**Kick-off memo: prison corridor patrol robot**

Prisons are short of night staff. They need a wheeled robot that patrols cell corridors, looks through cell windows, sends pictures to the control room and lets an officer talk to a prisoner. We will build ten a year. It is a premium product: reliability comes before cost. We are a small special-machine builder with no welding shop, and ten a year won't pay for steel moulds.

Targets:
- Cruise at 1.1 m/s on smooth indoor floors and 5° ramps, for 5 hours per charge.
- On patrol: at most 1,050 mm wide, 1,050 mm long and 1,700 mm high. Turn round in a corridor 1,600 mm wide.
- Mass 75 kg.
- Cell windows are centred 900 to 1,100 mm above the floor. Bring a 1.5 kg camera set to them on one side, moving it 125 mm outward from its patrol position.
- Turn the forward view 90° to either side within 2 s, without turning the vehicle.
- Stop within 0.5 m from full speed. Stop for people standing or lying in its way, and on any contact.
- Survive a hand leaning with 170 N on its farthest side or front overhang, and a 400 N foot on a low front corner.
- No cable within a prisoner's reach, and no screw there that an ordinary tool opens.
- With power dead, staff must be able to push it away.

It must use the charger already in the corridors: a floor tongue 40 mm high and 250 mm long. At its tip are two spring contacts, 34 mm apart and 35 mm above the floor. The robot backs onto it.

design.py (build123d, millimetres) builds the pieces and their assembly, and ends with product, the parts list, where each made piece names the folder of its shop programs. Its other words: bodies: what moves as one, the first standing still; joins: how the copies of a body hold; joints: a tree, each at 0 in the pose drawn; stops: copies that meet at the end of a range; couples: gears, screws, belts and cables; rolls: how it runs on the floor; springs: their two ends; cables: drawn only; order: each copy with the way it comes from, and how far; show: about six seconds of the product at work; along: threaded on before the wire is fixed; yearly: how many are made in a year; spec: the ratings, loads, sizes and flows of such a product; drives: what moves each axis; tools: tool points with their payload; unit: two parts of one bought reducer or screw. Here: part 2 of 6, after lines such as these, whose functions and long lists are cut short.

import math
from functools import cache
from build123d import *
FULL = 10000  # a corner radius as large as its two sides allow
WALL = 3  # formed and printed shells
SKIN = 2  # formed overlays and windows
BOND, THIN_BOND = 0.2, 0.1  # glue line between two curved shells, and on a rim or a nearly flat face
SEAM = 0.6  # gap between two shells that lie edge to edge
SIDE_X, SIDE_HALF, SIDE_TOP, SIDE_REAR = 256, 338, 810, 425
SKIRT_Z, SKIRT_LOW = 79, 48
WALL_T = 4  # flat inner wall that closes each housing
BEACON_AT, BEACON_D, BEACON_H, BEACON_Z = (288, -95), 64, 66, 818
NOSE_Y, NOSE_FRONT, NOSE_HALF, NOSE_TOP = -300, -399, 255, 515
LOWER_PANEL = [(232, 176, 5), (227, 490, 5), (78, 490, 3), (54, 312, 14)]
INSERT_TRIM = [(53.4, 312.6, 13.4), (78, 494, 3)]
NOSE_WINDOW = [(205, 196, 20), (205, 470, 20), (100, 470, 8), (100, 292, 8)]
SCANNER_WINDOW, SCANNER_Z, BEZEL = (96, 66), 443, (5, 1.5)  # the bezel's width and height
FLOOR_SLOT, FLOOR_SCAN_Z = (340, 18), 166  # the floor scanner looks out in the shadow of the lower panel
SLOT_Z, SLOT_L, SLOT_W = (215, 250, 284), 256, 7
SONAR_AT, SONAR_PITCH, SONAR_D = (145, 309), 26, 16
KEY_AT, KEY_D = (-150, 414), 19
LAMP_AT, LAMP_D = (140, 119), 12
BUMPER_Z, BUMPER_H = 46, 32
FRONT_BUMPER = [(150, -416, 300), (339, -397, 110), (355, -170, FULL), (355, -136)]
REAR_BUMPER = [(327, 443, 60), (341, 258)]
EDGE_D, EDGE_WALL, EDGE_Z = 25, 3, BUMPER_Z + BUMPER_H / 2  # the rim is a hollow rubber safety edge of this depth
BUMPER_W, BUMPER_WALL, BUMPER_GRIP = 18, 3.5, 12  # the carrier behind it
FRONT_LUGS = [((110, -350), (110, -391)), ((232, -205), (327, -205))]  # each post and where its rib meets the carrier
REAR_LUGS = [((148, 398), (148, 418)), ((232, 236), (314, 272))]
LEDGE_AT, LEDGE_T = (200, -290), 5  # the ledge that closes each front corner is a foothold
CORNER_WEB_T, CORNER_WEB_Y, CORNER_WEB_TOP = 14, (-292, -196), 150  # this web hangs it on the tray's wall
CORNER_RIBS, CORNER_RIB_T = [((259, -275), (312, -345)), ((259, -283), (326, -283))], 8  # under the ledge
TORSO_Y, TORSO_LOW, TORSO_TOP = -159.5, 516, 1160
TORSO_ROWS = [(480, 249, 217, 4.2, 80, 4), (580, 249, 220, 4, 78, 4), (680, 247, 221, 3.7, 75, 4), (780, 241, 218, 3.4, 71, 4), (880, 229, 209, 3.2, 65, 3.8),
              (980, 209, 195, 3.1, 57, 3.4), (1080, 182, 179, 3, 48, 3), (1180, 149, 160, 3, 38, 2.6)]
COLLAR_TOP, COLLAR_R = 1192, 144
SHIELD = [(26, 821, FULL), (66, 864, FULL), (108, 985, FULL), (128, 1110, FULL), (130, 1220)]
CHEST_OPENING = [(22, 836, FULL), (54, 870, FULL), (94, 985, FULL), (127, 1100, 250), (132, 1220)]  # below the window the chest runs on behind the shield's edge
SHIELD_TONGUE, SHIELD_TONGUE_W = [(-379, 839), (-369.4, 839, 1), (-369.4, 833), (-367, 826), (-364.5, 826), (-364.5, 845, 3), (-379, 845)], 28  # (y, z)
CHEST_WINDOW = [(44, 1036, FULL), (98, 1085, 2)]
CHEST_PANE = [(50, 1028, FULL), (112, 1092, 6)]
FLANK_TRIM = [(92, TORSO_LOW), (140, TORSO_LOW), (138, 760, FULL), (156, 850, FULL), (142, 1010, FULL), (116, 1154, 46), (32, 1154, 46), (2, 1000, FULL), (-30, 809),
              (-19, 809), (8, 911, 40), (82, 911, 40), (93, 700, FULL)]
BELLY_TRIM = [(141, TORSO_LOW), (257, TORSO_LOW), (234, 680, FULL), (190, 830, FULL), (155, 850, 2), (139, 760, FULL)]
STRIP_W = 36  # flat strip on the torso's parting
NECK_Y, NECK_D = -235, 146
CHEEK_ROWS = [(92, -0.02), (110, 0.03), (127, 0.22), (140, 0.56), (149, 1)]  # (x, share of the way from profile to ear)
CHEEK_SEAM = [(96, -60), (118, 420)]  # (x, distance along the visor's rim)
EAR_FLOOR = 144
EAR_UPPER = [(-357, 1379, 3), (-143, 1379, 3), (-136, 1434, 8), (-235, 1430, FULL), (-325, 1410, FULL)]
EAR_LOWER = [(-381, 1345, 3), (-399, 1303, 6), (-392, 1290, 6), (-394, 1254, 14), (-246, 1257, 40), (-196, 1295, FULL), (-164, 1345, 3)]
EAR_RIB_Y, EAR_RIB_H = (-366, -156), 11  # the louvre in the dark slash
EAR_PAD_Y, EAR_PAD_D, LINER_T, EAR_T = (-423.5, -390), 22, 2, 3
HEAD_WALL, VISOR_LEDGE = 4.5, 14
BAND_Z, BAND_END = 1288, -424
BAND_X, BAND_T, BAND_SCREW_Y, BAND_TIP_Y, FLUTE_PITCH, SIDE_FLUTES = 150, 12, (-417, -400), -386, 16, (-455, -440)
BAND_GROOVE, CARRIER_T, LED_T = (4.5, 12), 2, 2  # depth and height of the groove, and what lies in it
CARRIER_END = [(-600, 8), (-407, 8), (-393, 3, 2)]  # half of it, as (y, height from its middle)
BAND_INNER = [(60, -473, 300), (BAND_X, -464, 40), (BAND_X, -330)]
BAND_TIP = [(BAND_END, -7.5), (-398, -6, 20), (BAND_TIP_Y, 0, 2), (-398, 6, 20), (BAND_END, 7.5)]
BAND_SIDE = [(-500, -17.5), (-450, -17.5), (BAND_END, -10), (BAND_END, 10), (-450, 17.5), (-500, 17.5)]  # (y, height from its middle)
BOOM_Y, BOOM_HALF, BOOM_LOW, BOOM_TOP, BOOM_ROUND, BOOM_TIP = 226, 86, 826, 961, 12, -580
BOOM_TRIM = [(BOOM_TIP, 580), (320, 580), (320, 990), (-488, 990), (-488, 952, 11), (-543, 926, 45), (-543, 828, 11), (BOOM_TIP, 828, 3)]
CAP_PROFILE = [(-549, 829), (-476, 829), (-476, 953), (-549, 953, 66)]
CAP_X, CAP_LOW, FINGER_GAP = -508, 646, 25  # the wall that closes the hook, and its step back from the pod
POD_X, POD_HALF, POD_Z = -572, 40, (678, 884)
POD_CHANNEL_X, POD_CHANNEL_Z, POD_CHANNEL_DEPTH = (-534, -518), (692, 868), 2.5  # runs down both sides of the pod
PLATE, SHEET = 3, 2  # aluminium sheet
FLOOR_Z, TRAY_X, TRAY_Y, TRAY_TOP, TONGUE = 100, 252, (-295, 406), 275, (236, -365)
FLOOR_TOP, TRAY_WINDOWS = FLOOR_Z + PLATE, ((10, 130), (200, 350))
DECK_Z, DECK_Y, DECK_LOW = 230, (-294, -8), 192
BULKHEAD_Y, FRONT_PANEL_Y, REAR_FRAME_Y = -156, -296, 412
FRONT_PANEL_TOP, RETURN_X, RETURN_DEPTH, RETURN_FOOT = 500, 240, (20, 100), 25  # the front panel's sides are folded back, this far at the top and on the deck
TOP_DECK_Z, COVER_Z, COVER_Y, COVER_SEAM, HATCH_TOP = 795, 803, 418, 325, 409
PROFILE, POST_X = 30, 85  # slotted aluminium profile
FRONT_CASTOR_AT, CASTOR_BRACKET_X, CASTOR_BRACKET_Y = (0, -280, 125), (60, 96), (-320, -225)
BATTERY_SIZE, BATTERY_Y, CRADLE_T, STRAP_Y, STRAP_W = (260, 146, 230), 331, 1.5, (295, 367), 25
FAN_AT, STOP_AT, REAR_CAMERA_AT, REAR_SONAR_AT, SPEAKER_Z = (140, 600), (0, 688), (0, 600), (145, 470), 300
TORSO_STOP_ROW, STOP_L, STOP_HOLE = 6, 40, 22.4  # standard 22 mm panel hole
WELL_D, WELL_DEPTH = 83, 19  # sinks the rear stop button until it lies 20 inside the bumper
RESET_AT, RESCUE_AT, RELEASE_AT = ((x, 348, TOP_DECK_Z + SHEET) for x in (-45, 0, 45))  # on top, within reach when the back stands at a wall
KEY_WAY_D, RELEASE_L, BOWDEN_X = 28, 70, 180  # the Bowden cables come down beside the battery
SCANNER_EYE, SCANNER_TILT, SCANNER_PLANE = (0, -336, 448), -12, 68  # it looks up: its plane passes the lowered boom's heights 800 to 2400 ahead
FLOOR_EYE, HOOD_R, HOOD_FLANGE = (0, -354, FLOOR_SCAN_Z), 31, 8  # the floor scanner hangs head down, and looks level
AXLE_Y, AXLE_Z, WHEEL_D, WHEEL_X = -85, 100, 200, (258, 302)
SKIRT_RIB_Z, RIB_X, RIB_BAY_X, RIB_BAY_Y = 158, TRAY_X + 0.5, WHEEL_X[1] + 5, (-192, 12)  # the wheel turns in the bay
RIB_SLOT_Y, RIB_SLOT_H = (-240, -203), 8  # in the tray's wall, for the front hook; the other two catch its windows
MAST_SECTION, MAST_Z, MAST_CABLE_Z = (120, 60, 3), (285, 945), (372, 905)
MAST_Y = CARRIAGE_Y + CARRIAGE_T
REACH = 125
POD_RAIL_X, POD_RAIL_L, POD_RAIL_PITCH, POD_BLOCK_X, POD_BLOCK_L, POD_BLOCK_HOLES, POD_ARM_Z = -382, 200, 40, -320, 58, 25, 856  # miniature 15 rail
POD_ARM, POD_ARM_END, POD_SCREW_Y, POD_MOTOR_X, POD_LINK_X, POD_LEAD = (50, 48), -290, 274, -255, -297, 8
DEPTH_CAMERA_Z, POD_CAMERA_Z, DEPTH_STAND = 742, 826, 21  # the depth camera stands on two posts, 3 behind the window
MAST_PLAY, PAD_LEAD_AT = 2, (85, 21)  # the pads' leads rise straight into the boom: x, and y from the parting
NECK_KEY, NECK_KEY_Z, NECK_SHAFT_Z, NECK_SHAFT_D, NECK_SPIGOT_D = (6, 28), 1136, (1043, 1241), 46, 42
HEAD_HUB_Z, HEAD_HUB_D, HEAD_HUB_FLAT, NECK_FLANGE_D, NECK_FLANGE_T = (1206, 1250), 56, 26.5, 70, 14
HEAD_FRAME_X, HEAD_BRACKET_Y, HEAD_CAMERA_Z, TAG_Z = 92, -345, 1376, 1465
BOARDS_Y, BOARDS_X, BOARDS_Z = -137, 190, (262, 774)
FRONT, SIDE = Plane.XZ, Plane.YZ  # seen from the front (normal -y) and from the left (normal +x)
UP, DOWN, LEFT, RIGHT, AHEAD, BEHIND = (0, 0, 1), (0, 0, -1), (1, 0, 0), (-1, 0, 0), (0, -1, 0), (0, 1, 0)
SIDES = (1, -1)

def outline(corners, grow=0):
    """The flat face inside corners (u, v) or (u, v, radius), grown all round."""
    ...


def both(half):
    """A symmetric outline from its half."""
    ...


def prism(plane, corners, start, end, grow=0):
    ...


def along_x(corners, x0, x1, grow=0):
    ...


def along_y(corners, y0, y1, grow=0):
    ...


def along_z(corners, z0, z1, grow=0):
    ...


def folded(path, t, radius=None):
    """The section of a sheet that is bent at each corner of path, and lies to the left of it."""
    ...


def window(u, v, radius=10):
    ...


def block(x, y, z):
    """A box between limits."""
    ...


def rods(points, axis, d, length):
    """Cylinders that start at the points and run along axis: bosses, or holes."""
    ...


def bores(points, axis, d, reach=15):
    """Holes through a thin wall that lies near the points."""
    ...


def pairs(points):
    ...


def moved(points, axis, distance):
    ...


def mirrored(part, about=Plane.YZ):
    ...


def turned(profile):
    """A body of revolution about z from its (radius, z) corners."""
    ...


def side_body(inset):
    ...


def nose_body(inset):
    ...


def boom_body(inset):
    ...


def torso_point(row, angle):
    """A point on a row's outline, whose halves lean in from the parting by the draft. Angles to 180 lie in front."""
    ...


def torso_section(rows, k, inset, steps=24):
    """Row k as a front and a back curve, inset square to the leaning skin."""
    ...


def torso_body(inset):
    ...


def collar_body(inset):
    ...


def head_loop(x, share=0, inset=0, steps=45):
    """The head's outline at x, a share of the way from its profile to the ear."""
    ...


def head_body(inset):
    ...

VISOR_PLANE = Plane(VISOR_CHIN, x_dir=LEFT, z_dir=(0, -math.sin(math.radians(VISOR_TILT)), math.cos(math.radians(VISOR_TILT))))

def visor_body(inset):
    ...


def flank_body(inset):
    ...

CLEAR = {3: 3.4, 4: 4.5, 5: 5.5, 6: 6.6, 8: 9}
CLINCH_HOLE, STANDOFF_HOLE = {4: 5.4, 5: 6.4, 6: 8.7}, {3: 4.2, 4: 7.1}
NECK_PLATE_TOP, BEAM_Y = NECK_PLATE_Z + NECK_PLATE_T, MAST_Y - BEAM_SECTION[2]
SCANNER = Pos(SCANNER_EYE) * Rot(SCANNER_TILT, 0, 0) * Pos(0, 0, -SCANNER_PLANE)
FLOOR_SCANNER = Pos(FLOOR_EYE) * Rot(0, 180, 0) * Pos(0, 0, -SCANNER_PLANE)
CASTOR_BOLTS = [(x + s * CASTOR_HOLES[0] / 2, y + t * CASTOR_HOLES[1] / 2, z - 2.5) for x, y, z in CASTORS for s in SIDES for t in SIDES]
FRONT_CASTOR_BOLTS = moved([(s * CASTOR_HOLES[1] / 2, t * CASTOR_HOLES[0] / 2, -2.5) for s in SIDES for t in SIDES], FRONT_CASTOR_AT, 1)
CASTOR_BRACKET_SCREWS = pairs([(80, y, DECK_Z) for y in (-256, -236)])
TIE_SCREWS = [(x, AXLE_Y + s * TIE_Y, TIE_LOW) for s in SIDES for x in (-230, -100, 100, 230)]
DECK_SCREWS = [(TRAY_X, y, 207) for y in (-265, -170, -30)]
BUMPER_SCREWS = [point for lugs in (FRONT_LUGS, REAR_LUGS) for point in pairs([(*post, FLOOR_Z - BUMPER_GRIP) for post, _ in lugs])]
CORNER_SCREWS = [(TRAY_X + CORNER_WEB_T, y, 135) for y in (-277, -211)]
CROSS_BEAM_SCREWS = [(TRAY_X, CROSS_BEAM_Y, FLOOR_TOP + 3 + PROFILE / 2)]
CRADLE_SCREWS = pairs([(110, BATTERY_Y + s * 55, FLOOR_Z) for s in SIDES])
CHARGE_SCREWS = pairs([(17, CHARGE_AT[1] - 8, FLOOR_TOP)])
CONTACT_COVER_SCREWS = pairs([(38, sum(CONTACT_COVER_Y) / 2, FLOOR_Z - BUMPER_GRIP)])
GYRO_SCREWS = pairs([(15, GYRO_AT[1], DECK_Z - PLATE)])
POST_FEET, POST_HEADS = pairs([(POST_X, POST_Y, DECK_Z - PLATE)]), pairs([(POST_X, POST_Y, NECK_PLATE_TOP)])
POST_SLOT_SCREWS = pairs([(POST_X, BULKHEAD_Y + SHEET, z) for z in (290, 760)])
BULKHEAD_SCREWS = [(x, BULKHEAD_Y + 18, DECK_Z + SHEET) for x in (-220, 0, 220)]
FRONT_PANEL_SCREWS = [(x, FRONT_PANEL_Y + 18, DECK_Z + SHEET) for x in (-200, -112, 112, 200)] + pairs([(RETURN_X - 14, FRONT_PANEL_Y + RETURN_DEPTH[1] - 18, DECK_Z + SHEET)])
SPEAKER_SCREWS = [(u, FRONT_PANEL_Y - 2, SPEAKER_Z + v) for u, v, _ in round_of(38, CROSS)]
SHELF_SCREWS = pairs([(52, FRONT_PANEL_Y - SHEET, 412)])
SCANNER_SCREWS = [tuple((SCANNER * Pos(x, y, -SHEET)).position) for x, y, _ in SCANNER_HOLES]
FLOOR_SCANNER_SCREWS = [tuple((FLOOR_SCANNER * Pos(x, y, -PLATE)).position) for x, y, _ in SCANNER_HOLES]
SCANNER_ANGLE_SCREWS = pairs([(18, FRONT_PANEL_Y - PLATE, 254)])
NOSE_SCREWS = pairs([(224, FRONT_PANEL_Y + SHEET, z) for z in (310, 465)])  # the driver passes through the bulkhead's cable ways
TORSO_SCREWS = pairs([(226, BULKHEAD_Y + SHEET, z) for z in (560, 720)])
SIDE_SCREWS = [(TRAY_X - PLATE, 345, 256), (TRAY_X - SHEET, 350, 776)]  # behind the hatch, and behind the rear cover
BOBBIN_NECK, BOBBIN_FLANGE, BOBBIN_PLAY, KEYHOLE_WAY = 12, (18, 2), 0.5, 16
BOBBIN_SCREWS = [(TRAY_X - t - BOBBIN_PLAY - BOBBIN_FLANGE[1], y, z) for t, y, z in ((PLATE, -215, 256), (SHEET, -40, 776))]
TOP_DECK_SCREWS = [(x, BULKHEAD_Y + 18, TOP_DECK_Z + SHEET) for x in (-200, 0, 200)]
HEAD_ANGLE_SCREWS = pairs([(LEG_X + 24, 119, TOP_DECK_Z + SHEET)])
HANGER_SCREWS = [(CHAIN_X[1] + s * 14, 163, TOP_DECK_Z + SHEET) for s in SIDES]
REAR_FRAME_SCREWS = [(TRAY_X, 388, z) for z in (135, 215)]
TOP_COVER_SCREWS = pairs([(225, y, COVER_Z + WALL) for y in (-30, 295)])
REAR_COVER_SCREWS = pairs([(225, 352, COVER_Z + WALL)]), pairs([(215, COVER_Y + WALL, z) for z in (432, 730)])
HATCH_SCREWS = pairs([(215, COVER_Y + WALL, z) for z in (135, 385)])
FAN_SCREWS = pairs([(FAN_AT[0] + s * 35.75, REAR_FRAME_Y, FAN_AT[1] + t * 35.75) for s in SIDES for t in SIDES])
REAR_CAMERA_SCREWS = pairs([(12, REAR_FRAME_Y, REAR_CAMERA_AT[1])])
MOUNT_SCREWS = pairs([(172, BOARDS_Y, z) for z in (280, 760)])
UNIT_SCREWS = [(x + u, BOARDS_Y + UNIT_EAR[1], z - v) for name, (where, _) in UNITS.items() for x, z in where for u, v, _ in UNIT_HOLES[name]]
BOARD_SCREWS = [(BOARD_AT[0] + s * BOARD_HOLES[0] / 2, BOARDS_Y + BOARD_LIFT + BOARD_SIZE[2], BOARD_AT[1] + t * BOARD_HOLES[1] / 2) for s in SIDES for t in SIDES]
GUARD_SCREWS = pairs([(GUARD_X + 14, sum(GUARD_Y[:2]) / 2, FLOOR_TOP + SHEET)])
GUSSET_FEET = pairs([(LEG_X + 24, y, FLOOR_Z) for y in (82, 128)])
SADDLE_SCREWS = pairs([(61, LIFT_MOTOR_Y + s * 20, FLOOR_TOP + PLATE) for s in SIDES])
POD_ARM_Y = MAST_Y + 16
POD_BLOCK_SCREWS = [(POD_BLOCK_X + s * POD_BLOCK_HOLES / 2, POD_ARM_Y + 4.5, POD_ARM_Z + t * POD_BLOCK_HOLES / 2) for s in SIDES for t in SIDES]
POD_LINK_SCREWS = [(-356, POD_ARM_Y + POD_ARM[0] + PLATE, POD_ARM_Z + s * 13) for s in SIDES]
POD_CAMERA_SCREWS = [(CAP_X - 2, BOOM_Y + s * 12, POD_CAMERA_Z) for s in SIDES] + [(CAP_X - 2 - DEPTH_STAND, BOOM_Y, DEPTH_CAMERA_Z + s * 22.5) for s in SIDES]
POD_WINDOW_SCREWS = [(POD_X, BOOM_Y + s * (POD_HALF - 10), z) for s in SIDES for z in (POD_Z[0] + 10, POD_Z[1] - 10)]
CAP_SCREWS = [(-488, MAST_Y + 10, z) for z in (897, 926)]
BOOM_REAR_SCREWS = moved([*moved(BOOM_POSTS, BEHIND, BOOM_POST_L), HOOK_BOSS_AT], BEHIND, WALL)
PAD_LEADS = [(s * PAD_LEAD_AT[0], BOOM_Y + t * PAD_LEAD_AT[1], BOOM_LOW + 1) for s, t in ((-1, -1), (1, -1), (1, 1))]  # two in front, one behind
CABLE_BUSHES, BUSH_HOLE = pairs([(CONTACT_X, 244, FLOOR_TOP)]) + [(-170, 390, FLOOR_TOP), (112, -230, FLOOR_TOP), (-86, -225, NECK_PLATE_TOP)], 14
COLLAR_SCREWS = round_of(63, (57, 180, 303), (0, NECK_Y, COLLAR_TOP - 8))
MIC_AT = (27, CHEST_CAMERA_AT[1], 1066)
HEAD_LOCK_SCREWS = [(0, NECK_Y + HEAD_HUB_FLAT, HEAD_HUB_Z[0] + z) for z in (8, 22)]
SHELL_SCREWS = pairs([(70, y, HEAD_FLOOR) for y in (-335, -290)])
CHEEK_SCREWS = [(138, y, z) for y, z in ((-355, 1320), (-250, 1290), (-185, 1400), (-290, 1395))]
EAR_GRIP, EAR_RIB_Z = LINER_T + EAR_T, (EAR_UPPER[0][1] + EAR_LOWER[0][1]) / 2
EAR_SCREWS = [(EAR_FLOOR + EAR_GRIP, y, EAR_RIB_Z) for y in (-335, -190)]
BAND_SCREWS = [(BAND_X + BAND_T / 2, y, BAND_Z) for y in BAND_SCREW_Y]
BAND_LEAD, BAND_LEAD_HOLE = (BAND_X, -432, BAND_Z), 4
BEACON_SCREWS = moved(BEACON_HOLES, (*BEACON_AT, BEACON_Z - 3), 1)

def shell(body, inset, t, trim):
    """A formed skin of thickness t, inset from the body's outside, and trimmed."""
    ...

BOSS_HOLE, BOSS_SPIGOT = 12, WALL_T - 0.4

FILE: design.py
@cache
def make_left_beacon_foot():
    with BuildPart() as foot:
        add(rods([(*BEACON_AT, SIDE_TOP - 15)], UP, BEACON_D - 2, BEACON_Z - SIDE_TOP + 15))
        add(side_body(-BOND), mode=Mode.SUBTRACT)
        add(bores([(*BEACON_AT, SIDE_TOP)], UP, 10) + bores(BEACON_SCREWS, UP, CLEAR[4]), mode=Mode.SUBTRACT)
        add(rods(BEACON_SCREWS, DOWN, 9, 30), mode=Mode.SUBTRACT)
    return foot.part


def make_right_beacon_foot():
    return mirrored(make_left_beacon_foot())


def scanner_window(grow=0):
    (w, h), z = SCANNER_WINDOW, SCANNER_Z
    return window((-w / 2 - grow, w / 2 + grow), (z - h / 2 - grow, z + h / 2 + grow), 8 + grow)


def floor_slot(grow=0, radius=FULL):
    (w, h), z = FLOOR_SLOT, FLOOR_SCAN_Z
    return window((-w / 2 - grow, w / 2 + grow), (z - h / 2 - grow, z + h / 2 + grow), radius)


def make_nose():
    with BuildPart() as nose:
        add(shell(nose_body, 0, WALL, block((-300, 300), (-450, NOSE_Y - THIN_BOND), (SKIRT_Z, 600))))
        add(along_y(both(NOSE_WINDOW), -450, -350), mode=Mode.SUBTRACT)  # behind the lower panel
        add([along_y(opening, -450, -350) for opening in (scanner_window(4), floor_slot())], mode=Mode.SUBTRACT)
        with BuildSketch(FRONT.offset(350)):
            with Locations(*pairs([LAMP_AT])):
                Circle((LAMP_D + 0.4) / 2)
        extrude(amount=100, mode=Mode.SUBTRACT)
    return nose.part


def make_scanner_hood():
    """A flat funnel behind the floor scanner's slot: it stiffens the slot, and shuts fingers out."""
    (w, h), (_, y, z) = FLOOR_SLOT, FLOOR_EYE
    fan, rim = both([(w / 2, -450), (w / 2, NOSE_FRONT + 10), (0, y + 4)]), NOSE_FRONT + 2 * WALL
    with BuildPart() as hood:
        add(along_z(fan, z - h / 2 - WALL, z + h / 2 + WALL, WALL))
        add(along_y(floor_slot(HOOD_FLANGE, 6), -450, rim + WALL) - nose_body(2 * WALL + BOND))
        add(nose_body(WALL + BOND), mode=Mode.INTERSECT)
        add(along_z(fan, z - h / 2, z + h / 2), mode=Mode.SUBTRACT)
        add(along_z(window((-HOOD_R, HOOD_R), (y - HOOD_R, y + 2 * HOOD_R), FULL), z - h, z + h), mode=Mode.SUBTRACT)  # it slides on round the scanner's head
    return hood.part


def make_nose_strip():  # bonded to the nose's rim
    with BuildPart() as strip:
        add(along_y(window((210, NOSE_HALF), (240, 500), 3), -WALL_T / 2, WALL_T / 2))
        add(bores([(x, 0, z) for x, _, z in NOSE_SCREWS if x > 0], AHEAD, BOSS_HOLE), mode=Mode.SUBTRACT)
    return strip.part


def sonar_holes(centre):
    return pairs([(centre[0] + s * SONAR_PITCH / 2, centre[1]) for s in SIDES])


def speaker_slot(z):
    return window((-SLOT_L / 2, SLOT_L / 2), (z - SLOT_W / 2, z + SLOT_W / 2), FULL)


def make_lower_panel():
    with BuildPart() as panel:
        add(shell(nose_body, -WALL - THIN_BOND, WALL, along_y(both(LOWER_PANEL), -450, -350)))
        add([along_y(speaker_slot(z), -450, -350) for z in SLOT_Z], mode=Mode.SUBTRACT)
        with BuildSketch(FRONT.offset(350)):
            with Locations(*sonar_holes(SONAR_AT)):
                Circle(SONAR_D / 2 + 1.5)
            with Locations(KEY_AT):
                Circle((KEY_D + 0.6) / 2)
        extrude(amount=100, mode=Mode.SUBTRACT)
    return panel.part


def make_panel_insert():
    with BuildPart() as insert:
        add(shell(nose_body, -WALL - THIN_BOND - 1, WALL + 1, along_y(both(INSERT_TRIM), -450, -350)))
        add(shell(nose_body, -WALL - THIN_BOND - 1 - BEZEL[1], BEZEL[1] + 1, along_y(scanner_window(BEZEL[0]), -450, -350)))
        add(along_y(scanner_window(), -450, -350), mode=Mode.SUBTRACT)  # the upper scanner looks out here
    return insert.part


def bumper_plan(half, way):
    return both([*half, (half[-1][0], half[-1][1] - way * 100)])


def bumper_corner():
    """A ledge closes the corner between nose and side housing. Its ribs carry a foot's weight to a web, which is screwed to the tray's wall."""
    top, (front, rear) = BUMPER_Z + BUMPER_H, CORNER_WEB_Y
    with BuildPart() as corner:
        add(along_x([(-420, BUMPER_Z), (rear, BUMPER_Z), (rear, CORNER_WEB_TOP, 12), (front, CORNER_WEB_TOP, 12), (front, top, 6), (-420, top)], TRAY_X, TRAY_X + CORNER_WEB_T))
        chamfer(corner.faces().sort_by(Axis.X)[0].edges().sort_by(Axis.Z)[-1], 1)  # leads it up the wall
        add(block((LEDGE_AT[0], 400), (LEDGE_AT[1], -500), (top - LEDGE_T, top)))
        with BuildSketch(Plane.XY.offset(BUMPER_Z)):
            for start, end in CORNER_RIBS:
                SlotCenterPoint((Vector(start) + Vector(end)) / 2, end, CORNER_RIB_T)
        extrude(amount=BUMPER_H)
        add(bores(CORNER_SCREWS, LEFT, CLEAR[5]), mode=Mode.SUBTRACT)
    return corner.part


def bumper(half, lugs, way):
    """Half the carrier of a safety edge: a channel, open to the inside, with a rib and a post for each screw."""
    end, top, plan = half[-1][1], BUMPER_Z + BUMPER_H, bumper_plan(half, way)
    with BuildPart() as rim:
        add(along_z(plan, BUMPER_Z, top, -EDGE_D))
        add(along_z(plan, 0, 200, -EDGE_D - BUMPER_W), mode=Mode.SUBTRACT)
        add(along_z(plan, BUMPER_Z + BUMPER_WALL, top - BUMPER_WALL, -EDGE_D - 4.5) & block((8, 400), (end + way * 4, way * 500), (0, 200)), mode=Mode.SUBTRACT)
        if way < 0:
            add(bumper_corner() & along_z(plan, 0, 200, -EDGE_D - 2))
        add(block((SEAM / 2, 400), (end, way * 500), (0, 200)), mode=Mode.INTERSECT)
        for post, root in lugs:
            with BuildSketch(Plane.XY.offset(BUMPER_Z + 8)):
                SlotCenterPoint((Vector(post) + Vector(root)) / 2 + (Vector(post) - Vector(root)).normalized() * 3, post, 8)
            extrude(amount=BUMPER_H - 9)
            add(rods([(*post, BUMPER_Z + 6)], UP, 18, FLOOR_Z - BUMPER_Z - 6))
            add(rods([(*post, FLOOR_Z)], DOWN, CLEAR[5], BUMPER_GRIP) + rods([(*post, FLOOR_Z - BUMPER_GRIP)], DOWN, 11, 60), mode=Mode.SUBTRACT)  # screwed from below
        add(bores([(0, half[0][1] - way * EDGE_D, EDGE_Z)], AHEAD, 8, 25), mode=Mode.SUBTRACT)  # the edge's lead
    return rim.part


@cache
def make_left_front_bumper():
    return bumper(FRONT_BUMPER, FRONT_LUGS, -1)


def make_right_front_bumper():
    return mirrored(make_left_front_bumper())


@cache
def make_left_rear_bumper():
    return bumper(REAR_BUMPER, REAR_LUGS, 1)


def make_right_rear_bumper():
    return mirrored(make_left_rear_bumper())


COVER_X = TRAY_X - SEAM
MAST_OPENING = window((-68, 68), (MAST_Y - 6, MAST_Y + MAST_SECTION[1] + 6), 6)


def make_top_cover():
    with BuildPart() as cover:
        add(along_z(window((-COVER_X, COVER_X), (BULKHEAD_Y + 1, COVER_SEAM - SEAM), 2), COVER_Z, COVER_Z + WALL))
        extrude(Face(torso_section(TORSO_ROWS, 3, -1)), amount=100, dir=UP, mode=Mode.SUBTRACT)
        add(along_z(MAST_OPENING, 700, 900), mode=Mode.SUBTRACT)
        add(bores(TOP_COVER_SCREWS, UP, CLEAR[4]), mode=Mode.SUBTRACT)
    return cover.part


def make_rear_cover():
    top, rear = COVER_Z + WALL, COVER_Y + WALL
    with BuildPart() as cover:
        add(along_x(folded([(rear, HATCH_TOP + SEAM), (rear, top), (COVER_SEAM, top)], WALL, 44), -COVER_X, COVER_X))
        add(bores(REAR_COVER_SCREWS[0], UP, CLEAR[4]) + bores(REAR_COVER_SCREWS[1], BEHIND, CLEAR[4]), mode=Mode.SUBTRACT)
        add(bores([RESET_AT, RESCUE_AT, RELEASE_AT], UP, KEY_WAY_D), mode=Mode.SUBTRACT)
        with BuildSketch(FRONT.offset(-rear)):
            with Locations(*pairs([FAN_AT])):
                with GridLocations(1, 11, 1, 6):
                    SlotOverall(62, 6)
            with Locations(STOP_AT):
                Circle(WELL_D / 2 + 0.3)
            with Locations(REAR_CAMERA_AT):
                Circle(9)
            with Locations(*sonar_holes(REAR_SONAR_AT)):
                Circle(SONAR_D / 2 + 1.5)
        extrude(amount=WALL, mode=Mode.SUBTRACT)
    return cover.part


def make_stop_well():
    """A palm reaches the button in it; a wall doesn't. Its flange bears on the rear cover's outside."""
    r, floor = WELL_D / 2, -WELL_DEPTH - WALL
    return turned([(STOP_HOLE / 2, floor), (r - 8, floor), (r, -WALL), (r, 0), (r + 10, 0), (r + 10, SKIN, 1), (r - WALL, SKIN, 2), (r - WALL, -WALL), (r - 10, -WELL_DEPTH, 3), (STOP_HOLE / 2, -WELL_DEPTH)])


def make_battery_hatch():
    with BuildPart() as hatch:
        add(along_y(window((-COVER_X, COVER_X), (SKIRT_Z, HATCH_TOP), 3), COVER_Y, COVER_Y + WALL))
        add(bores(HATCH_SCREWS, BEHIND, CLEAR[4]), mode=Mode.SUBTRACT)
    return hatch.part


# ---- Torso

RIM_Y = BULKHEAD_Y - WALL_T


def make_chest():
    with BuildPart() as chest:
        add(shell(torso_body, 0, WALL, block((-300, 300), (-450, RIM_Y - THIN_BOND), (TORSO_LOW, TORSO_TOP))))
        add(along_y(both(CHEST_OPENING), -450, -200), mode=Mode.SUBTRACT)
    return chest.part


TORSO_STOP = torso_point(TORSO_ROWS[TORSO_STOP_ROW], 1.5 * math.pi)
TORSO_STOP_HOLE = 23  # standard 22 mm panel hole, cut through a leaning skin


def make_torso_back():
    with BuildPart() as back:
        add(shell(torso_body, 0, WALL, block((-300, 300), (BULKHEAD_Y + THIN_BOND, 0), (COVER_Z - 2, TORSO_TOP))))
        add(bores([TORSO_STOP + Vector(AHEAD) * WALL / 2], BEHIND, TORSO_STOP_HOLE), mode=Mode.SUBTRACT)
    return back.part


def make_torso_strip():  # bonded between chest and back
    with BuildPart() as strip:
        with BuildSketch(FRONT.offset(-WALL_T / 2)):
            with BuildLine():
                outer = Spline(*[(row[1] - 0.8, row[0]) for row in TORSO_ROWS])
                inner = Spline(*[(row[1] - STRIP_W, row[0]) for row in TORSO_ROWS])
                Line(outer @ 0, inner @ 0)
                Line(outer @ 1, inner @ 1)
            make_face()
        extrude(amount=WALL_T, dir=AHEAD)
        add(block((0, 300), (-9, 9), (TORSO_LOW, TORSO_TOP)), mode=Mode.INTERSECT)
        add(bores([(x, 0, z) for x, _, z in TORSO_SCREWS if x > 0], AHEAD, BOSS_HOLE), mode=Mode.SUBTRACT)
    return strip.part


@cache
def make_right_flank():
    return shell(flank_body, -SKIN - BOND, SKIN, along_y(FLANK_TRIM, -500, -221))


def make_left_flank():
    return mirrored(make_right_flank())


@cache
def make_right_belly():
    return shell(flank_body, -SKIN - BOND, SKIN, along_y(BELLY_TRIM, -500, -150))


def make_left_belly():
    return mirrored(make_right_belly())


def shoulder(inset):
    """The cone about the neck that rounds the collar's shoulders."""
    top = COLLAR_TOP - inset
    return turned([(0, 700), (320, 700), (320, top - 200), (COLLAR_R - inset / 2, top, 12 - inset), (0, top)]).moved(Pos(0, NECK_Y, 0))


def make_collar():
    """The neck's collar, which runs down the chest as a shield."""
    with BuildPart() as collar:
        add(collar_body(0))
        add(shoulder(0), mode=Mode.INTERSECT)
        add(collar_body(WALL) & shoulder(WALL), mode=Mode.SUBTRACT)
        add(along_y(both(SHIELD), -450, -200).fuse(block((-300, 300), (-500, 0), (TORSO_TOP + SEAM, 1300))), mode=Mode.INTERSECT)
        add(along_y(both(CHEST_WINDOW), -450, -200), mode=Mode.SUBTRACT)
        add(along_x(SHIELD_TONGUE, -SHIELD_TONGUE_W / 2, SHIELD_TONGUE_W / 2))  # drops behind the chest and holds the shield's tip
        add(rods([(0, NECK_Y, COLLAR_TOP - 1)], UP, NECK_SHAFT_D + 14, 9))  # dust lip inside the head's ring
        add(rods([(x, y, NECK_PLATE_TOP) for x, y, _ in COLLAR_SCREWS], UP, 13, COLLAR_TOP - 1 - NECK_PLATE_TOP))  # legs
        add(bores([(0, NECK_Y, COLLAR_TOP)], UP, NECK_SHAFT_D + 8) + bores(COLLAR_SCREWS, UP, CLEAR[4], 70), mode=Mode.SUBTRACT)
        add(rods(COLLAR_SCREWS, UP, 8, 20), mode=Mode.SUBTRACT)
    return collar.part


def make_chest_window():
    with BuildPart() as pane:
        add(shell(collar_body, WALL + BOND, SKIN, along_y(both(CHEST_PANE), -450, -200)))
        add(rods(pairs([MIC_AT]), AHEAD, 5, 80), mode=Mode.SUBTRACT)  # the microphones' ports
    return pane.part


# ---- Head

def between_cheeks(grow):
    return prism(VISOR_PLANE, both(CHEEK_SEAM), -300, 300, grow)


def make_head_shell():
    """Chin, neck ring and back of the head, and the ledge that the visor is bonded to."""
    zone = lambda low: prism(VISOR_PLANE, window((-200, 200), (-100, 500), 0), low, 300)
    with BuildPart() as head:
        add(head_body(0))
        add(rods([(0, NECK_Y, COLLAR_TOP + 3)], UP, NECK_D, 110))
        add(head_body(HEAD_WALL), mode=Mode.SUBTRACT)
        add(rods([(0, NECK_Y, COLLAR_TOP)], UP, NECK_D - 2 * WALL, 110), mode=Mode.SUBTRACT)
        add(zone(-SEAM) - head_body(SKIN + BOND), mode=Mode.SUBTRACT)
        add(zone(VISOR_LEDGE) & between_cheeks(-VISOR_LEDGE), mode=Mode.SUBTRACT)
        add(between_cheeks(-SEAM / 2), mode=Mode.INTERSECT)
        for x, y, _ in SHELL_SCREWS:  # posts under the head frame
            add(rods([(x, y, HEAD_HUB_Z[1])], DOWN, 13, 60)[0] & head_body(1))
        add(rods(SHELL_SCREWS, DOWN, 5, 14), mode=Mode.SUBTRACT)
        add(rods(HEAD_LOCK_SCREWS, BEHIND, 11, NECK_D / 2 - HEAD_HUB_FLAT + 2), mode=Mode.SUBTRACT)  # the way to the two screws that hold the head on
    return head.part


def make_visor():
    return shell(visor_body, 0, SKIN, along_z(both(CHEEK_SEAM), 0, 300, -SEAM / 2))


def ear_pad(x0, x1, grow=0):
    """The fairing that the light band's end is screwed to."""
    return along_x(window((EAR_PAD_Y[0] - grow, EAR_PAD_Y[1] + grow), (BAND_Z - EAR_PAD_D / 2 - grow, BAND_Z + EAR_PAD_D / 2 + grow), FULL), x0, x1)


@cache
def make_left_cheek():
    with BuildPart() as cheek:
        add(Solid.make_loft([head_loop(x, share) for x, share in CHEEK_ROWS]))
        add(Solid.make_loft([head_loop(x - 2 * k - 1, share, WALL) for k, (x, share) in enumerate(CHEEK_ROWS)]), mode=Mode.SUBTRACT)
        add(between_cheeks(SEAM / 2), mode=Mode.SUBTRACT)
        extrude(Face(head_loop(EAR_FLOOR, 1, 1.5)), amount=10, dir=LEFT, mode=Mode.SUBTRACT)  # the ear's recess
        add(ear_pad(BAND_X - 16, BAND_X + 3))  # the light band's seat, whose channel keeps the band level
        add(along_x([(y, BAND_Z + z, *radius) for y, z, *radius in BAND_TIP], BAND_X, BAND_X + 4, 0.25), mode=Mode.SUBTRACT)
        add(rods([(HEAD_FRAME_X, y, z) for _, y, z in CHEEK_SCREWS], LEFT, 13, EAR_FLOOR - 1 - HEAD_FRAME_X))  # posts
        add(rods(moved(EAR_SCREWS, RIGHT, EAR_GRIP + 1), RIGHT, 13, 11))
        add(bores(CHEEK_SCREWS, LEFT, CLEAR[4], 50) + rods(CHEEK_SCREWS, LEFT, 8, 20) + rods(EAR_SCREWS, RIGHT, 5, 20), mode=Mode.SUBTRACT)
        add(rods(BAND_SCREWS, RIGHT, 4, 17) + rods([BAND_LEAD], RIGHT, 6, 40), mode=Mode.SUBTRACT)
    return cheek.part


def make_right_cheek():
    return mirrored(make_left_cheek())


def make_ear_liner():
    """The dark sheet behind the ear plates. It lies sunk in the cheek, over its screws, on two security screws."""
    with BuildPart() as liner:
        extrude(Face(head_loop(0, 1, 2.3)), amount=LINER_T, dir=LEFT)
        add([ear_pad(-1, 9, 1), *bores([(0, y, z) for _, y, z in EAR_SCREWS], LEFT, CLEAR[4])], mode=Mode.SUBTRACT)
    return liner.part


def ear_plate(corners, *openings):
    with BuildPart() as plate:
        add(along_x(corners, 0, EAR_T))
        for opening in openings:
            add(opening, mode=Mode.SUBTRACT)
    return plate.part


def make_upper_ear():
    return ear_plate(EAR_UPPER)


def make_lower_ear():
    return ear_plate(EAR_LOWER, ear_pad(-1, 9, 1))


def make_ear_rib():
    return ear_plate(window(EAR_RIB_Y, (EAR_RIB_Z - EAR_RIB_H / 2, EAR_RIB_Z + EAR_RIB_H / 2), 3), *bores([(0, y, z) for _, y, z in EAR_SCREWS], LEFT, CLEAR[4]))


def band_ring(inner, outer, half):
    plan = both(BAND_INNER)
    return along_z(plan, BAND_Z - half, BAND_Z + half, outer) - along_z(plan, 1200, 1400, inner)


def make_light_band():
    with BuildPart() as band:
        add(along_z(both(BAND_INNER), BAND_Z - 17.5, BAND_Z + 17.5, BAND_T))
        fillet(band.edges().filter_by(Plane.XY), 5)
        add(along_z(both(BAND_INNER), 1200, 1400), mode=Mode.SUBTRACT)
        add(band_ring(-1, BAND_GROOVE[0], BAND_GROOVE[1] / 2), mode=Mode.SUBTRACT)
        add(along_x([(y, BAND_Z + h * 1.01) for y, h in BAND_SIDE], -200, 200), mode=Mode.INTERSECT)
        rim = outline(both(BAND_INNER), BAND_T + 1).outer_wire()
        for x in range(-9 * FLUTE_PITCH, 10 * FLUTE_PITCH, FLUTE_PITCH):  # flutes between the lights
            y = min(v.Y for v in rim.intersect(Edge.make_line((x, -600), (x, -400))).vertices())
            add(rods([(x, y, 1200)], UP, 4, 200), mode=Mode.SUBTRACT)
        for y in SIDE_FLUTES:
            add(rods([(v.X, y, 1200) for v in rim.intersect(Edge.make_line((-200, y), (200, y))).vertices()], UP, 4, 200), mode=Mode.SUBTRACT)
    return band.part


def band_bow():
    """The carrier as it is cut and bent."""
    ends = [(y, BAND_Z + s * h, *radius) for s in SIDES for y, h, *radius in CARRIER_END[::s]]
    with BuildPart() as bow:
        add(band_ring(0, CARRIER_T, BAND_GROOVE[1] / 2 - THIN_BOND))
        add(along_x(ends, -200, 200), mode=Mode.INTERSECT)
        add(bores(pairs(BAND_SCREWS), LEFT, CLEAR[3]), mode=Mode.SUBTRACT)
    return bow.part


def make_band_carrier():
    """A steel bow that lies in the band's groove, runs on under both tips, and is screwed to the cheeks: it bears a pull on the band. The LED strip sticks to its outer face."""
    with BuildPart() as carrier:
        add(band_bow())
        add(bores([BAND_LEAD], LEFT, BAND_LEAD_HOLE), mode=Mode.SUBTRACT)
    return carrier.part


def make_band_tip():
    """Covers the carrier's end."""
    screws = [(0, y, 0) for y in BAND_SCREW_Y]
    with BuildPart() as tip:
        add(along_x(BAND_TIP, CARRIER_T - BAND_T / 2, BAND_T / 2))
        add(bores(screws, LEFT, CLEAR[3]) + rods(screws, LEFT, 6.4, 9), mode=Mode.SUBTRACT)
    return tip.part


# ---- Boom

BOOM_PARTING, PAD_LEAD_HOLE = FRONT.offset(-BOOM_Y), 5
MAST_WAY = window((-MAST_SECTION[0] / 2 - MAST_PLAY, MAST_SECTION[0] / 2 + MAST_PLAY), (MAST_Y - MAST_PLAY, MAST_Y + MAST_SECTION[1] + MAST_PLAY), 3.5)


@cache
def boom_half():
    return shell(boom_body, 0, WALL, along_y(BOOM_TRIM, 0, BOOM_Y - SEAM / 2))


def round_mast(half, holes=()):
    """Covers and pads close round the mast from both sides."""
    with BuildPart() as piece:
        add(half)
        add([along_z(MAST_WAY, BOOM_LOW - 20, BOOM_LOW + 20), *holes], mode=Mode.SUBTRACT)
    return piece.part


def make_boom_front():
    return round_mast(boom_half(), bores(PAD_LEADS[:2], UP, PAD_LEAD_HOLE))


def make_boom_rear():
    return round_mast(mirrored(boom_half(), BOOM_PARTING), bores(PAD_LEADS[2:], UP, PAD_LEAD_HOLE) + bores(BOOM_REAR_SCREWS, BEHIND, CLEAR[4]))


def make_boom_cap():
    """The dark end of the boom, and the wall that closes its hook."""
    half, step = BOOM_HALF - WALL - SEAM, CAP_PROFILE[0][1]
    across = BOOM_Y - half + 1, BOOM_Y + half - 1
    with BuildPart() as cap:
        add(along_y(CAP_PROFILE, BOOM_Y - half, BOOM_Y + half))
        fillet(cap.edges().filter_by(Plane.XZ).filter_by(lambda e: e.center().X < -480 and e.center().Z > 835), 9)
        add(along_y([(-546, 832), (-470, 832), (-470, 950), (-546, 950, 63)], BOOM_Y - half + 7, BOOM_Y + half - 7), mode=Mode.SUBTRACT)
        add(block((CAP_X + WALL, -400), (0, 400), (800, 950)), mode=Mode.SUBTRACT)
        add(block((-600, CAP_X), (BOOM_Y - POD_HALF - 2, BOOM_Y + POD_HALF + 2), (800, POD_Z[1] + 2)), mode=Mode.SUBTRACT)
        add(along_y([(CAP_X, 938), (CAP_X, step - WALL), (CAP_X + FINGER_GAP, step - WALL), (CAP_X + FINGER_GAP, CAP_LOW), (CAP_X + FINGER_GAP + WALL, CAP_LOW), (CAP_X + FINGER_GAP + WALL, step),
                     (CAP_X + WALL, step), (CAP_X + WALL, 938)], *across) & along_x(window(across, (CAP_LOW, 938), 12), -600, -400))
        add(block((CAP_X, POD_BLOCK_X - REACH - POD_BLOCK_L / 2), (MAST_Y, MAST_Y + 10), (842, 938)))  # lug, and the pod's outer stop
        add(block((POD_RAIL_X - POD_RAIL_L / 2 - 1, 0), (MAST_Y, MAST_Y + 10), (POD_ARM_Z - 9, POD_ARM_Z + 9)), mode=Mode.SUBTRACT)  # the rail runs on past the stop
        add(along_x(window((POD_ARM_Y - 1.5, POD_ARM_Y + POD_ARM[0] + 1.5), (POD_ARM_Z - 25.5, POD_ARM_Z + 25.5), 2), -520, -490), mode=Mode.SUBTRACT)
        add(bores(CAP_SCREWS, BEHIND, CLEAR[4]), mode=Mode.SUBTRACT)
    return cap.part


POD_FACE = window((BOOM_Y - POD_HALF, BOOM_Y + POD_HALF), POD_Z, 9)

def make_pod():
    """The camera pod and its hollow arm."""
    arm = window((POD_ARM_Y, POD_ARM_Y + POD_ARM[0]), (POD_ARM_Z - POD_ARM[1] / 2, POD_ARM_Z + POD_ARM[1] / 2), 3)
    with BuildPart() as pod:
        add(along_x(POD_FACE, POD_X, CAP_X))
        add(along_x(arm, CAP_X, POD_ARM_END))
        add(along_x(POD_FACE, POD_X, CAP_X - 4, -5), mode=Mode.SUBTRACT)
        add(rods(POD_WINDOW_SCREWS, LEFT, 12, 14) + rods(moved(POD_CAMERA_SCREWS[2:], RIGHT, 2), LEFT, 13, DEPTH_STAND + 1))
        for side in (BOOM_Y - POD_HALF, BOOM_Y + POD_HALF):
            add(along_y(window(POD_CHANNEL_X, POD_CHANNEL_Z, 3), side - POD_CHANNEL_DEPTH, side + POD_CHANNEL_DEPTH), mode=Mode.SUBTRACT)
        add(along_x(POD_FACE, POD_X, POD_X + SKIN, -2), mode=Mode.SUBTRACT)  # the window's rebate
        add(rods(POD_WINDOW_SCREWS, LEFT, 4, 15), mode=Mode.SUBTRACT)
        add(along_x(window((POD_ARM_Y + 4.5, POD_ARM_Y + POD_ARM[0] - 7), (POD_ARM_Z - 20, POD_ARM_Z + 20), 2), CAP_X - 5, POD_ARM_END - WALL), mode=Mode.SUBTRACT)
        add(bores(POD_BLOCK_SCREWS, BEHIND, CLEAR[3], 6) + rods(POD_BLOCK_SCREWS, BEHIND, 7, 60), mode=Mode.SUBTRACT)
        add(rods(POD_LINK_SCREWS, AHEAD, 5, 12) + bores([(POD_ARM_END - 30, BOOM_Y, POD_ARM_Z + 24)], UP, 20, 6), mode=Mode.SUBTRACT)
        add(bores(POD_CAMERA_SCREWS, LEFT, CLEAR[3]) + [rods([p], LEFT, 6.4, CAP_X + 1 - p[0])[0] for p in POD_CAMERA_SCREWS], mode=Mode.SUBTRACT)
    return pod.part


def make_pod_window():
    with BuildPart() as pane:
        add(along_x(POD_FACE, POD_X, POD_X + SKIN, -2.3))
        add(bores(POD_WINDOW_SCREWS, LEFT, CLEAR[3]), mode=Mode.SUBTRACT)
    return pane.part



def keyholes(point):
    """On both sides: a housing's bobbin enters the eye and slides forward."""
    (_, y, z), half = point, BOBBIN_NECK / 2 + 0.5
    slot = window((y - half, y + KEYHOLE_WAY), (z - half, z + half), FULL)
    return [along_x(slot, s * (TRAY_X - 10), s * (TRAY_X + 10)) for s in SIDES] + bores(pairs([(TRAY_X, y + KEYHOLE_WAY, z)]), LEFT, BOBBIN_FLANGE[0] + 1)


def make_bobbin(t):
    """Its neck rides in a keyhole in sheet of thickness t."""
    bore, neck, (d, flange) = CLEAR[5] / 2, BOBBIN_NECK / 2, BOBBIN_FLANGE
    top = flange + t + BOBBIN_PLAY
    return turned([(bore, 0), (d / 2, 0), (d / 2, flange - 0.5), (d / 2 - 0.5, flange), (neck, flange), (neck, top), (bore, top)])


def make_tray():
    """The floor's cut edges are broken on its underside, where a hand reaches them."""
    notch = (AXLE_Y - 44, AXLE_Y + 44)
    with BuildPart() as tray:
        add(along_y(folded([(-TRAY_X, TRAY_TOP), (-TRAY_X, FLOOR_Z), (TRAY_X, FLOOR_Z), (TRAY_X, TRAY_TOP)], PLATE), *TRAY_Y))
        add(along_z(both([(TONGUE[0], TRAY_Y[0]), (TONGUE[0], TONGUE[1], 25)]), FLOOR_Z, FLOOR_TOP))
        for s in SIDES:  # each drive comes out downward here
            add(along_x(window(notch, (50, AXLE_Z + 46), 12), s * 200, s * 300), mode=Mode.SUBTRACT)
            add(along_z(window((s * 17, s * 230), notch, 4), 50, 150), mode=Mode.SUBTRACT)
        for y in TRAY_WINDOWS:
            add(along_x(window(y, (135, 230), 20), -300, 300), mode=Mode.SUBTRACT)
        add(along_x(window(RIB_SLOT_Y, (SKIRT_RIB_Z - RIB_SLOT_H / 2, SKIRT_RIB_Z + RIB_SLOT_H / 2), 2), -300, 300), mode=Mode.SUBTRACT)
        add(along_z(window((-80, 80), (FRONT_CASTOR_AT[1] - 65, FRONT_CASTOR_AT[1] + 85), 25), 50, 150), mode=Mode.SUBTRACT)
        add(bores(CASTOR_BOLTS + GUSSET_FEET, UP, CLEAR[8]) + bores(CHARGE_SCREWS, UP, CLEAR[6]), mode=Mode.SUBTRACT)
        add(bores(CRADLE_SCREWS, UP, CLEAR[5]) + bores(TIE_SCREWS + BUMPER_SCREWS + CONTACT_COVER_SCREWS + SADDLE_SCREWS + GUARD_SCREWS, UP, CLINCH_HOLE[5], 20), mode=Mode.SUBTRACT)
        add(bores(CABLE_BUSHES[:-1], UP, BUSH_HOLE), mode=Mode.SUBTRACT)  # leads from below
        add(bores(pairs(DECK_SCREWS + REAR_FRAME_SCREWS + SIDE_SCREWS[:1]), LEFT, CLEAR[5]) + bores(pairs(CROSS_BEAM_SCREWS), LEFT, CLEAR[8]), mode=Mode.SUBTRACT)
        add(bores(pairs(moved(CORNER_SCREWS, RIGHT, CORNER_WEB_T)), LEFT, CLINCH_HOLE[5]), mode=Mode.SUBTRACT)
        add(keyholes(BOBBIN_SCREWS[0]), mode=Mode.SUBTRACT)
    return tray.part


def make_deck():
    x = TRAY_X - PLATE
    with BuildPart() as deck:
        add(along_y(folded([(x, DECK_LOW), (x, DECK_Z), (-x, DECK_Z), (-x, DECK_LOW)], PLATE), *DECK_Y))
        for s in SIDES:
            add(along_z(window((s * 45, s * 160), (-110, -35), 15), 200, 250), mode=Mode.SUBTRACT)  # the wheel motors' leads rise here
            add(along_z(window((s * 120, s * 215), (-255, -180), 15), 200, 250), mode=Mode.SUBTRACT)
        add(bores(pairs(DECK_SCREWS), LEFT, CLINCH_HOLE[5]) + bores(BULKHEAD_SCREWS + FRONT_PANEL_SCREWS, UP, CLINCH_HOLE[5]), mode=Mode.SUBTRACT)
        add(bores(CASTOR_BRACKET_SCREWS, UP, CLEAR[5]) + bores(POST_FEET, UP, CLEAR[8]) + bores(GYRO_SCREWS, UP, CLEAR[4]), mode=Mode.SUBTRACT)
    return deck.part


def make_castor_bracket():
    """Hangs the front castor under the deck, where the front panel stiffens it."""
    (x, wide), low, top = CASTOR_BRACKET_X, FRONT_CASTOR_AT[2], DECK_Z - 2 * PLATE
    with BuildPart() as bracket:
        add(along_y(folded([(-wide, top), (-x, top), (-x, low), (x, low), (x, top), (wide, top)], PLATE), *CASTOR_BRACKET_Y))
        add(bores(FRONT_CASTOR_BOLTS, UP, CLEAR[8]) + bores(CASTOR_BRACKET_SCREWS, UP, CLINCH_HOLE[5]), mode=Mode.SUBTRACT)
    return bracket.part


def make_bulkhead():
    y = BULKHEAD_Y
    with BuildPart() as wall:
        add(along_x(folded([(y + 30, TOP_DECK_Z), (y, TOP_DECK_Z), (y, DECK_Z), (y + 30, DECK_Z)], SHEET), -243, 243))
        add(block((-COVER_X, COVER_X), (y, y + SHEET), (TRAY_TOP + 5, TOP_DECK_Z - 10)))
        for z in ((310, 500), (530, 735)):
            add([along_y(window(x, z, 15), y - 1, y + 5) for x in ((-55, 55), (115, 195), (-195, -115))], mode=Mode.SUBTRACT)
        add([along_y(window((s * 205, s * 236), (290, 500), 12), y - 1, y + 5) for s in SIDES], mode=Mode.SUBTRACT)  # cable ways
        add(bores(POST_SLOT_SCREWS, AHEAD, CLEAR[6]) + bores(TORSO_SCREWS, AHEAD, CLEAR[5]) + bores(moved(MOUNT_SCREWS, AHEAD, 18), AHEAD, CLINCH_HOLE[4]), mode=Mode.SUBTRACT)
        add(bores(BULKHEAD_SCREWS, UP, CLEAR[5]) + bores(TOP_DECK_SCREWS, UP, CLINCH_HOLE[5]), mode=Mode.SUBTRACT)
    return wall.part


def make_front_panel():
    """Its sides are folded back and screwed to the deck: they keep the nose and both scanners upright."""
    x, y, top, low = RETURN_X, FRONT_PANEL_Y, FRONT_PANEL_TOP, DECK_Z + 4 * SHEET
    short, deep = (y + depth for depth in RETURN_DEPTH)
    with BuildPart() as panel:
        add(along_z(folded([(-x, deep), (-x, y), (x, y), (x, deep)], SHEET), low, top))
        add(along_x([(y, low), (deep, low), (deep, low + 20, 10), (short, top, 5), (y, top)], -x, x), mode=Mode.INTERSECT)
        add(along_x(folded([(y, low), (y, DECK_Z), (y + 30, DECK_Z)], SHEET), 3 * SHEET - x, x - 3 * SHEET))
        foot = along_y(folded([(x - RETURN_FOOT, DECK_Z), (x, DECK_Z), (x, low)], SHEET), y + 34, deep)
        add([foot, foot.mirror(SIDE)])
        add([along_y(window((s * 65, s * 205), (262, 478), 20), y - 1, y + 5) for s in SIDES], mode=Mode.SUBTRACT)
        add(bores([(0, y, SPEAKER_Z)], AHEAD, 58) + bores(SPEAKER_SCREWS + SHELF_SCREWS + SCANNER_ANGLE_SCREWS, AHEAD, CLINCH_HOLE[4]) + bores(NOSE_SCREWS, AHEAD, CLEAR[5]), mode=Mode.SUBTRACT)
        add(bores(FRONT_PANEL_SCREWS, UP, CLEAR[5]), mode=Mode.SUBTRACT)
    return panel.part


def make_scanner_shelf():
    y, base, slope = FRONT_PANEL_Y - SHEET, SCANNER.position, math.tan(math.radians(SCANNER_TILT))
    with BuildPart() as shelf:
        add(along_x(folded([(y, 424), *[(at_y, base.Z + (at_y - base.Y) * slope) for at_y in (y, y - 75)]], SHEET), -62, 62))
        add(bores(SHELF_SCREWS, AHEAD, CLEAR[4]) + bores(SCANNER_SCREWS, Plane(SCANNER).z_dir, CLEAR[4]), mode=Mode.SUBTRACT)
    return shelf.part


def make_scanner_angle():
    """The floor scanner hangs under it."""
    y, low = FRONT_PANEL_Y, FLOOR_SCANNER.position.Z
    with BuildPart() as angle:
        add(along_x(folded([(FLOOR_EYE[1] - 28, low), (y, low), (y, low + 29)], PLATE), -42, 42))
        add(bores(SCANNER_ANGLE_SCREWS, AHEAD, CLEAR[4]) + bores(FLOOR_SCANNER_SCREWS, UP, CLEAR[4]), mode=Mode.SUBTRACT)
    return angle.part


def make_top_deck():
    """A closed roof over the electronics and the lift: what gets past the top cover runs off at its sides."""
    top = TOP_DECK_Z + SHEET
    with BuildPart() as deck:
        add(along_y(folded([(TRAY_X, 762), (TRAY_X, top), (-TRAY_X, top), (-TRAY_X, 762)], SHEET), -110, 368))
        add(block((-243, 243), (BULKHEAD_Y, -110), (TOP_DECK_Z, top)))
        add(along_z(MAST_OPENING, 780, 810), mode=Mode.SUBTRACT)
        add(bores(TOP_DECK_SCREWS + HEAD_ANGLE_SCREWS + HANGER_SCREWS, UP, CLEAR[5]) + bores(pairs(SIDE_SCREWS[1:]), LEFT, CLEAR[5]), mode=Mode.SUBTRACT)
        add(keyholes(BOBBIN_SCREWS[1]), mode=Mode.SUBTRACT)
        add(bores(TOP_COVER_SCREWS + REAR_COVER_SCREWS[0], UP, STANDOFF_HOLE[4]), mode=Mode.SUBTRACT)
        add(bores([RESET_AT, RESCUE_AT], UP, KEY_D + 0.3) + bores([RELEASE_AT], UP, STOP_HOLE), mode=Mode.SUBTRACT)
    return deck.part


def make_rear_frame():
    x, y = TRAY_X - PLATE, REAR_FRAME_Y
    with BuildPart() as frame:
        add(along_z(folded([(x, y - 38), (x, y), (-x, y), (-x, y - 38)], SHEET), FLOOR_Z + 10, 750))
        add(along_y(window((-185, 185), (50, 400), 25), y - 5, y + 1), mode=Mode.SUBTRACT)  # the battery slides out here
        add(along_y(window((-185, 185), (440, 530), 15), y - 5, y + 1), mode=Mode.SUBTRACT)
        add(along_y(both([(48, 640, 15), (48, 670, 10), (170, 670, 15), (170, 735, 15)]), y - 5, y + 1), mode=Mode.SUBTRACT)  # the stop button's well reaches in here
        add(bores(pairs([(FAN_AT[0], y, FAN_AT[1])]), AHEAD, 76) + bores([(0, y, REAR_CAMERA_AT[1])], AHEAD, 15), mode=Mode.SUBTRACT)
        add(bores(FAN_SCREWS, AHEAD, CLEAR[4]) + bores(REAR_CAMERA_SCREWS, AHEAD, CLEAR[3]) + bores(REAR_COVER_SCREWS[1] + HATCH_SCREWS, AHEAD, STANDOFF_HOLE[4]), mode=Mode.SUBTRACT)
        add(bores(pairs(REAR_FRAME_SCREWS), LEFT, CLINCH_HOLE[5]), mode=Mode.SUBTRACT)
    return frame.part


def make_electronics_tray():
    y = BOARDS_Y - SHEET
    with BuildPart() as tray:
        add(along_z(folded([(-BOARDS_X, y + 16), (-BOARDS_X, y), (BOARDS_X, y), (BOARDS_X, y + 16)], SHEET), *BOARDS_Z))
        add(bores(MOUNT_SCREWS, AHEAD, CLEAR[4]) + bores(UNIT_SCREWS, AHEAD, CLINCH_HOLE[4]) + bores(BOARD_SCREWS, AHEAD, STANDOFF_HOLE[3]), mode=Mode.SUBTRACT)
    return tray.part


def make_battery_cradle():
    x, y = BATTERY_SIZE[0] / 2 + 2 + CRADLE_T, (BATTERY_Y - 73, BATTERY_Y + 74)
    with BuildPart() as cradle:
        add(along_y(folded([(-x, 165), (-x, FLOOR_TOP), (x, FLOOR_TOP), (x, 165)], CRADLE_T), *y))
        add(along_x(folded([(y[0] - 4, FLOOR_TOP + 28), (y[0] - 4, FLOOR_TOP), (y[0] + 10, FLOOR_TOP)], CRADLE_T), -100, 100))  # holds the battery in a sudden stop
        add([along_x(window((at_y - 14, at_y + 14), (143, 149), 2), -200, 200) for at_y in STRAP_Y], mode=Mode.SUBTRACT)
        add(along_z(window((-40, 40), (y[0] + 20, y[1] - 20), 15), 50, 120), mode=Mode.SUBTRACT)
        add(bores(CRADLE_SCREWS, UP, CLINCH_HOLE[5]), mode=Mode.SUBTRACT)
    return cradle.part


PROFILE_THREAD = 20


def profile_section():
    """Slotted profile 30 x 30, slot 8."""
    with BuildSketch() as section:
        RectangleRounded(PROFILE, PROFILE, 2)
        with PolarLocations(0, 4):
            add(outline(both([(4, 6), (8.2, 10.2), (8.2, 12.8), (4.1, 12.8), (4.1, PROFILE / 2 + 1)])), mode=Mode.SUBTRACT)
        Circle(6.8 / 2, mode=Mode.SUBTRACT)
    return section.face()


def make_profile(length):
    """Both ends are tapped M8."""
    with BuildPart() as bar:
        extrude(profile_section(), amount=length, dir=UP)
        add(rods([(0, 0, 0), (0, 0, length - PROFILE_THREAD)], UP, 8, PROFILE_THREAD), mode=Mode.SUBTRACT)
    return bar.part
